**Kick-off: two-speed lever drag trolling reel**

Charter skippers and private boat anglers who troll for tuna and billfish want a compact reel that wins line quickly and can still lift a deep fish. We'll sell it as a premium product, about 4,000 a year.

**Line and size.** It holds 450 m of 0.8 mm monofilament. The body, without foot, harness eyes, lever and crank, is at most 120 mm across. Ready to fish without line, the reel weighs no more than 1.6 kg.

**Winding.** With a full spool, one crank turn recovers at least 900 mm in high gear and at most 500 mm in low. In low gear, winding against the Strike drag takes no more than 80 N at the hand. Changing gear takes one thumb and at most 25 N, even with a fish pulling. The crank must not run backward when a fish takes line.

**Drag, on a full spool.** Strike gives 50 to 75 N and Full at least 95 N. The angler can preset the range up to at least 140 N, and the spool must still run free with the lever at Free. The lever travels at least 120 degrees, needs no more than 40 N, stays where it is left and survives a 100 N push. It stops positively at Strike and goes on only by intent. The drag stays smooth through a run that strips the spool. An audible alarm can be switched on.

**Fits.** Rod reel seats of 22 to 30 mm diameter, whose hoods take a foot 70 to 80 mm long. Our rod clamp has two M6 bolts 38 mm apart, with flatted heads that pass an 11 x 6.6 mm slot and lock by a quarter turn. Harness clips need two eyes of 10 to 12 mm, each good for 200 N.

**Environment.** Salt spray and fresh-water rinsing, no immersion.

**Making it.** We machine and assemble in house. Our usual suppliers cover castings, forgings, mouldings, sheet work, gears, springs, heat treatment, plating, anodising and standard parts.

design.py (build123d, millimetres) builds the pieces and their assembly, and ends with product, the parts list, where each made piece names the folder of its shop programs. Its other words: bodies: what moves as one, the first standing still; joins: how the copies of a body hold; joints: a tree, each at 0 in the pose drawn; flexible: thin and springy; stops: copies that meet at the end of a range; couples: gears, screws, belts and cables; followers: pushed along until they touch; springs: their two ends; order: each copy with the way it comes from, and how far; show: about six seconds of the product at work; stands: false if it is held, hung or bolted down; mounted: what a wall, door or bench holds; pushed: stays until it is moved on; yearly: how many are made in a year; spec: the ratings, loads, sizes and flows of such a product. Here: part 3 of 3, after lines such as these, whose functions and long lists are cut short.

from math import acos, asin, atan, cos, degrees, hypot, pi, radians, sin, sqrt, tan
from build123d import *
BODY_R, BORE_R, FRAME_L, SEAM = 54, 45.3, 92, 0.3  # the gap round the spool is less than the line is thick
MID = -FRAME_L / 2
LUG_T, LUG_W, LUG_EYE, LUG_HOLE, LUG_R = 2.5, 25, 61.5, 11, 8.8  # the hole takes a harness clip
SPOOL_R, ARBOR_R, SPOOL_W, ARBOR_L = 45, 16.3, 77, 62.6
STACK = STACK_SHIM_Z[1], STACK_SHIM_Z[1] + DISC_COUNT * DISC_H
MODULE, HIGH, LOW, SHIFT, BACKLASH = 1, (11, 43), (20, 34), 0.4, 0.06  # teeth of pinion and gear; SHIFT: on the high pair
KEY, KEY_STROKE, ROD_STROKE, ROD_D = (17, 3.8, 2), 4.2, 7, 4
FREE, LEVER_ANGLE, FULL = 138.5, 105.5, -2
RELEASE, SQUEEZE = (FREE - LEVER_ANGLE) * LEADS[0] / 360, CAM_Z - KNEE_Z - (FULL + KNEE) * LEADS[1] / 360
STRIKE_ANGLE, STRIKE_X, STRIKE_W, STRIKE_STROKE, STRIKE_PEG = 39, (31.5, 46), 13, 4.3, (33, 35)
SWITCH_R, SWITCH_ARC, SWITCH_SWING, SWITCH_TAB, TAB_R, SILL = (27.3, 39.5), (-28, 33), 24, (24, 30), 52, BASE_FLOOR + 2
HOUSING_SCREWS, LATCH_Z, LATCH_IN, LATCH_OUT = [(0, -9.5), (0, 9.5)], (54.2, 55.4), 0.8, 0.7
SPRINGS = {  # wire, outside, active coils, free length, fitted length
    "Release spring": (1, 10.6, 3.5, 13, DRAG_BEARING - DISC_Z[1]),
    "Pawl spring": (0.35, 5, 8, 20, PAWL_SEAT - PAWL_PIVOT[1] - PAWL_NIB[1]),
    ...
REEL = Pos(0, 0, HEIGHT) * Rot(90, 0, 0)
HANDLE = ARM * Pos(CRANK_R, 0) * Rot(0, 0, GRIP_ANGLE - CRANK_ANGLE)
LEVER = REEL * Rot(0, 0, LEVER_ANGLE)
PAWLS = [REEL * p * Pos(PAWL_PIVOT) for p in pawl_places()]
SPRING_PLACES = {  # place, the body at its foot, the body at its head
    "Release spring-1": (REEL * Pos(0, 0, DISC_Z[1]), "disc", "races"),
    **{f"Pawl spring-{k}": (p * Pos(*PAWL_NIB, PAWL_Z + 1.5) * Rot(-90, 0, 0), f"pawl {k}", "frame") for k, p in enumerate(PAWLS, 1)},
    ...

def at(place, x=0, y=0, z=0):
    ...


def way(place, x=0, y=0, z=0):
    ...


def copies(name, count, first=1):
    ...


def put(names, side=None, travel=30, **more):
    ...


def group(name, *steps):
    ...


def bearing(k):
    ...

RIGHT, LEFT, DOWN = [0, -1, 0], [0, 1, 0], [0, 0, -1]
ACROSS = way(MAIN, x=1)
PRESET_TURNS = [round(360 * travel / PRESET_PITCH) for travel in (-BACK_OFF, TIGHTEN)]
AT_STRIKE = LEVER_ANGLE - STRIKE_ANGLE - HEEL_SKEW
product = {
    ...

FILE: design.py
    "stops": [{"joint": name, "at": value, "between": pair} for name, value, *pair in (
        ("lever", LEVER_ANGLE - FREE, "Lever-1", "Quadrant base-1"), ("lever", LEVER_ANGLE - FULL, "Lever-1", "Quadrant base-1"),
        ("shift", 0, "Shift rod-1", "Crank bolt-1"), ("shift", ROD_STROKE, "Shift button-1", "Shift housing-1"),
        ("key", 0, "Key-1", "Drive shaft-1"), ("key", KEY_STROKE, "Key-1", "Drive shaft-1"),
        ("latch", -LATCH_IN, "Release slide-1", "Shift housing-1"), ("latch", LATCH_OUT, "Latch plate-1", "Shift rod-1"),
        ("preset", PRESET_TURNS[0], "Preset screw-1", "Follower-1"), ("preset", PRESET_TURNS[1], "Preset stop-1", "Follower-1"), ("release", 0, "Drag plate-1", "Friction washer-1"),
        ("strike", 0, "Strike button-1", "Quadrant base-1"), ("strike", STRIKE_STROKE, "Strike button-1", "Quadrant base-1"),
        ("clicker", 0, "Click switch-1", "Quadrant base-1"), ("clicker", SWITCH_SWING, "Click switch-1", "Quadrant base-1"))],
    # These are the couples of high gear. In low, the key drives the low gear, the shaft turns 1.7 times a turn, and the high gear idles
    "couples": [{"follows": "shaft", "drive": "crank", "ratio": HIGH[1] / HIGH[0], "between": ["Main shaft-1", "High gear-1"]},
                {"follows": "low gear", "drive": "shaft", "ratio": LOW[0] / LOW[1], "between": ["Low gear-1", "Low pinion-1"]}],
    "followers": [{"joint": "follower", "between": ["Follower-1", "Cam-1"], "toward": -1},
                  {"joint": "preset", "between": ["Preset screw-1", "Preset knob-1"], "pushed": True},
                  {"joint": "thrust", "between": ["Outer ring-3", "Preset screw-1"], "toward": -1},
                  {"joint": "disc", "between": ["Shim-1", "Inner ring-1"], "toward": -1},
                  {"joint": "detent", "between": ["Detent pin-1", "Quadrant-1"], "toward": -1},
                  {"joint": "ball", "between": ["Preset ball-1", "Hub cover-1"], "toward": -1},
                  {"joint": "click pin", "between": ["Click pin-1", "Click switch-1"], "toward": 1},
                  *[{"joint": f"pawl {k}", "between": [f"Pawl-{k}", "Ratchet-1"], "toward": -1} for k in (1, 2)]],
    "springs": [{"copy": "Disc springs-1", "from": ["races", at(REEL, z=STACK[0])], "to": ["shaft", at(REEL, z=STACK[1])]},
                *[{"copy": copy, "from": [foot, at(place)], "to": [head, at(place, z=SPRINGS[copy[:-2]][4])]} for copy, (place, foot, head) in SPRING_PLACES.items()]],
    "order": [
        put("Frame-1"), put(copies("Foot spacer", 4), DOWN), put("Foot-1", DOWN), put(copies("Foot screw", 4), DOWN),
        group("left plate", put("Left plate-1"), put(bearing(1), RIGHT),
              *[step for k, p in enumerate(PAWLS, 1) for step in (
                  group(f"pawl {k}", put(f"Pawl-{k}"), put(f"Pawl spring-{k}", way(p, y=1))), put(f"@pawl {k}", RIGHT))],
              put(copies("Pawl post", 2), RIGHT)),
        put("Lug-2", LEFT), put("@left plate", LEFT), put(copies("Lock washer", 5, 6), LEFT), put(copies("Left plate screw", 5), LEFT, 40),
        group("spool", put("Spool-1"), put("Line pin-1", [-1, 0, 0], 40), put(bearing(2), LEFT), put(["Spool inner ring-1", "Spool outer ring-1"], RIGHT),
              put("Drag plate-1", LEFT), put(copies("Drag plate screw", 6), LEFT), put("Click plate-1", RIGHT), put(copies("Click plate screw", 3), RIGHT),
              group("shaft", put("Main shaft-1"), put("Low pinion-1", LEFT, 130), put("Spring pin-1", ACROSS), put("Disc springs-1", LEFT, 120),
                    put("Stack shim-1", LEFT, 120)),
              put("@shaft", RIGHT, 120), put("Release spring-1", LEFT, 40),
              group("disc", put("Drag disc-1"), put("Friction washer-1", RIGHT), put(copies("Washer screw", 6), RIGHT)),
              put("@disc", LEFT), put("Drag cover-1", LEFT), put("Ratchet-1", LEFT), put("Shim-1", LEFT)),
        put("@spool", RIGHT, 130),
        group("drive", put("Drive shaft-1"), put("Return spring-1", RIGHT, 60), put("Key-1", ACROSS), put("Low gear-1", RIGHT, 60), put("High gear-1", RIGHT, 60)),
        group("right plate", put("Right plate-1"), put("Sleeve-1", RIGHT), put(copies("Sleeve screw", 4), RIGHT),
              put("Click guide-1", RIGHT, 40), put("Thrust washer-1", LEFT, 40), put("Cam-1", LEFT, 45),
              group("follower", put("Follower-1"), put("Preset screw-1", LEFT), put("Preset stop-1", RIGHT), put(bearing(3), LEFT)), put("@follower", LEFT, 45), put("@drive", LEFT, 60)),
        put("Lug-1", RIGHT), put("@right plate", RIGHT, 70), put(copies("Lock washer", 5), RIGHT), put(copies("Right plate screw", 5), RIGHT, 40),
        put("Quadrant base-1", RIGHT, 40), put(["Strike spring-1", "Click switch-1"], RIGHT), put("Strike button-1", RIGHT), put("Click pin-1", RIGHT, 45),
        put("Click spring-1", RIGHT), put("Quadrant-1", RIGHT), put(copies("Quadrant screw", 3), RIGHT),
        put("Lever head-1", way(LEVER, x=1)), put(["Detent pin-1", "Head pin-1"], RIGHT), put("Detent spring-1", RIGHT), put("Lever-1", RIGHT), put("Lever knob-1", RIGHT),
        group("cover", put("Preset knob-1"), put("Preset spring-1", LEFT), put("Preset ball-1", LEFT), put("Hub cover-1", LEFT), put("Knob clip-1", [-1, 0, 0], 40)),
        put("Wave washer-1", RIGHT), put("@cover", RIGHT), put(copies("Cover screw", 3), RIGHT, 40),
        put("Key spring-1", RIGHT, 50), put("Shift rod-1", RIGHT, 50), put("Collar-1", RIGHT, 35),
        group("arm", put("Crank arm-1"), put("Spindle-1", RIGHT)), put("@arm", RIGHT), put("Crank bolt-1", RIGHT),
        group("housing", put("Shift housing-1"), put("Release slide-1", RIGHT), put("Latch spring-1", LEFT), put("Latch plate-1", LEFT), put("Slide screw-1", LEFT)),
        put("@housing", RIGHT), put(copies("Housing screw", 2), RIGHT), put("Shift button-1", RIGHT),
        # The grip is moulded round its core, and not slid on
        group("grip", put("Grip core-1"), put("Grip-1", way(HANDLE, x=-1), 95), put("Grip bush-1", LEFT, 45), put("Grip cap-1", way(HANDLE, x=1))),
        put("@grip", RIGHT, 45), put("Spindle washer-1", RIGHT), put("Spindle screw-1", RIGHT), put("Oval plate-1", RIGHT), put(copies("Oval screw", 2), RIGHT),
    ],
    "show": [{"move": {"shift": ROD_STROKE, "key": KEY_STROKE}, "seconds": 0.4},
             {"move": {"latch": LATCH_OUT}, "seconds": 0.2},
             {"move": {"latch": 0}, "seconds": 0.3},
             {"move": {"shift": 0, "key": 0}, "seconds": 0.2},
             {"move": {"lever": AT_STRIKE}, "seconds": 0.8},
             {"move": {"crank": 720, "grip": 720}, "seconds": 2.8, "steady": True},
             {"move": {"spool": -720}, "seconds": 1.2},
             {"move": {"lever": LEVER_ANGLE - FREE}, "seconds": 0.8},
             {"move": {"release": RELEASE}, "seconds": 0.1}],
    "spec": {"grams": 1576,
             "work": [{"drive": "crank", "by": "arm", "out": "shaft", "travel": 1400, "newtons": 3230}],
             "loads": [{"on": "Spool-1", "newtons": 310, "way": [1, 0, 0], "at": at(REEL, 0, ARBOR_R, MID)},
                       *[{"on": f"Lug-{k}", "newtons": 200, "way": [-0.7, 0, 0.7], "at": at(REEL, 0, LUG_EYE + LUG_HOLE / 2, z)} for k, z in ((1, -1), (2, 1 - FRAME_L))],
                       {"joint": "crank", "newton_metres": 12.6}, {"joint": "lever", "newtons": 100}]},
    "stands": False,
    "mounted": ["Foot-1"],
}
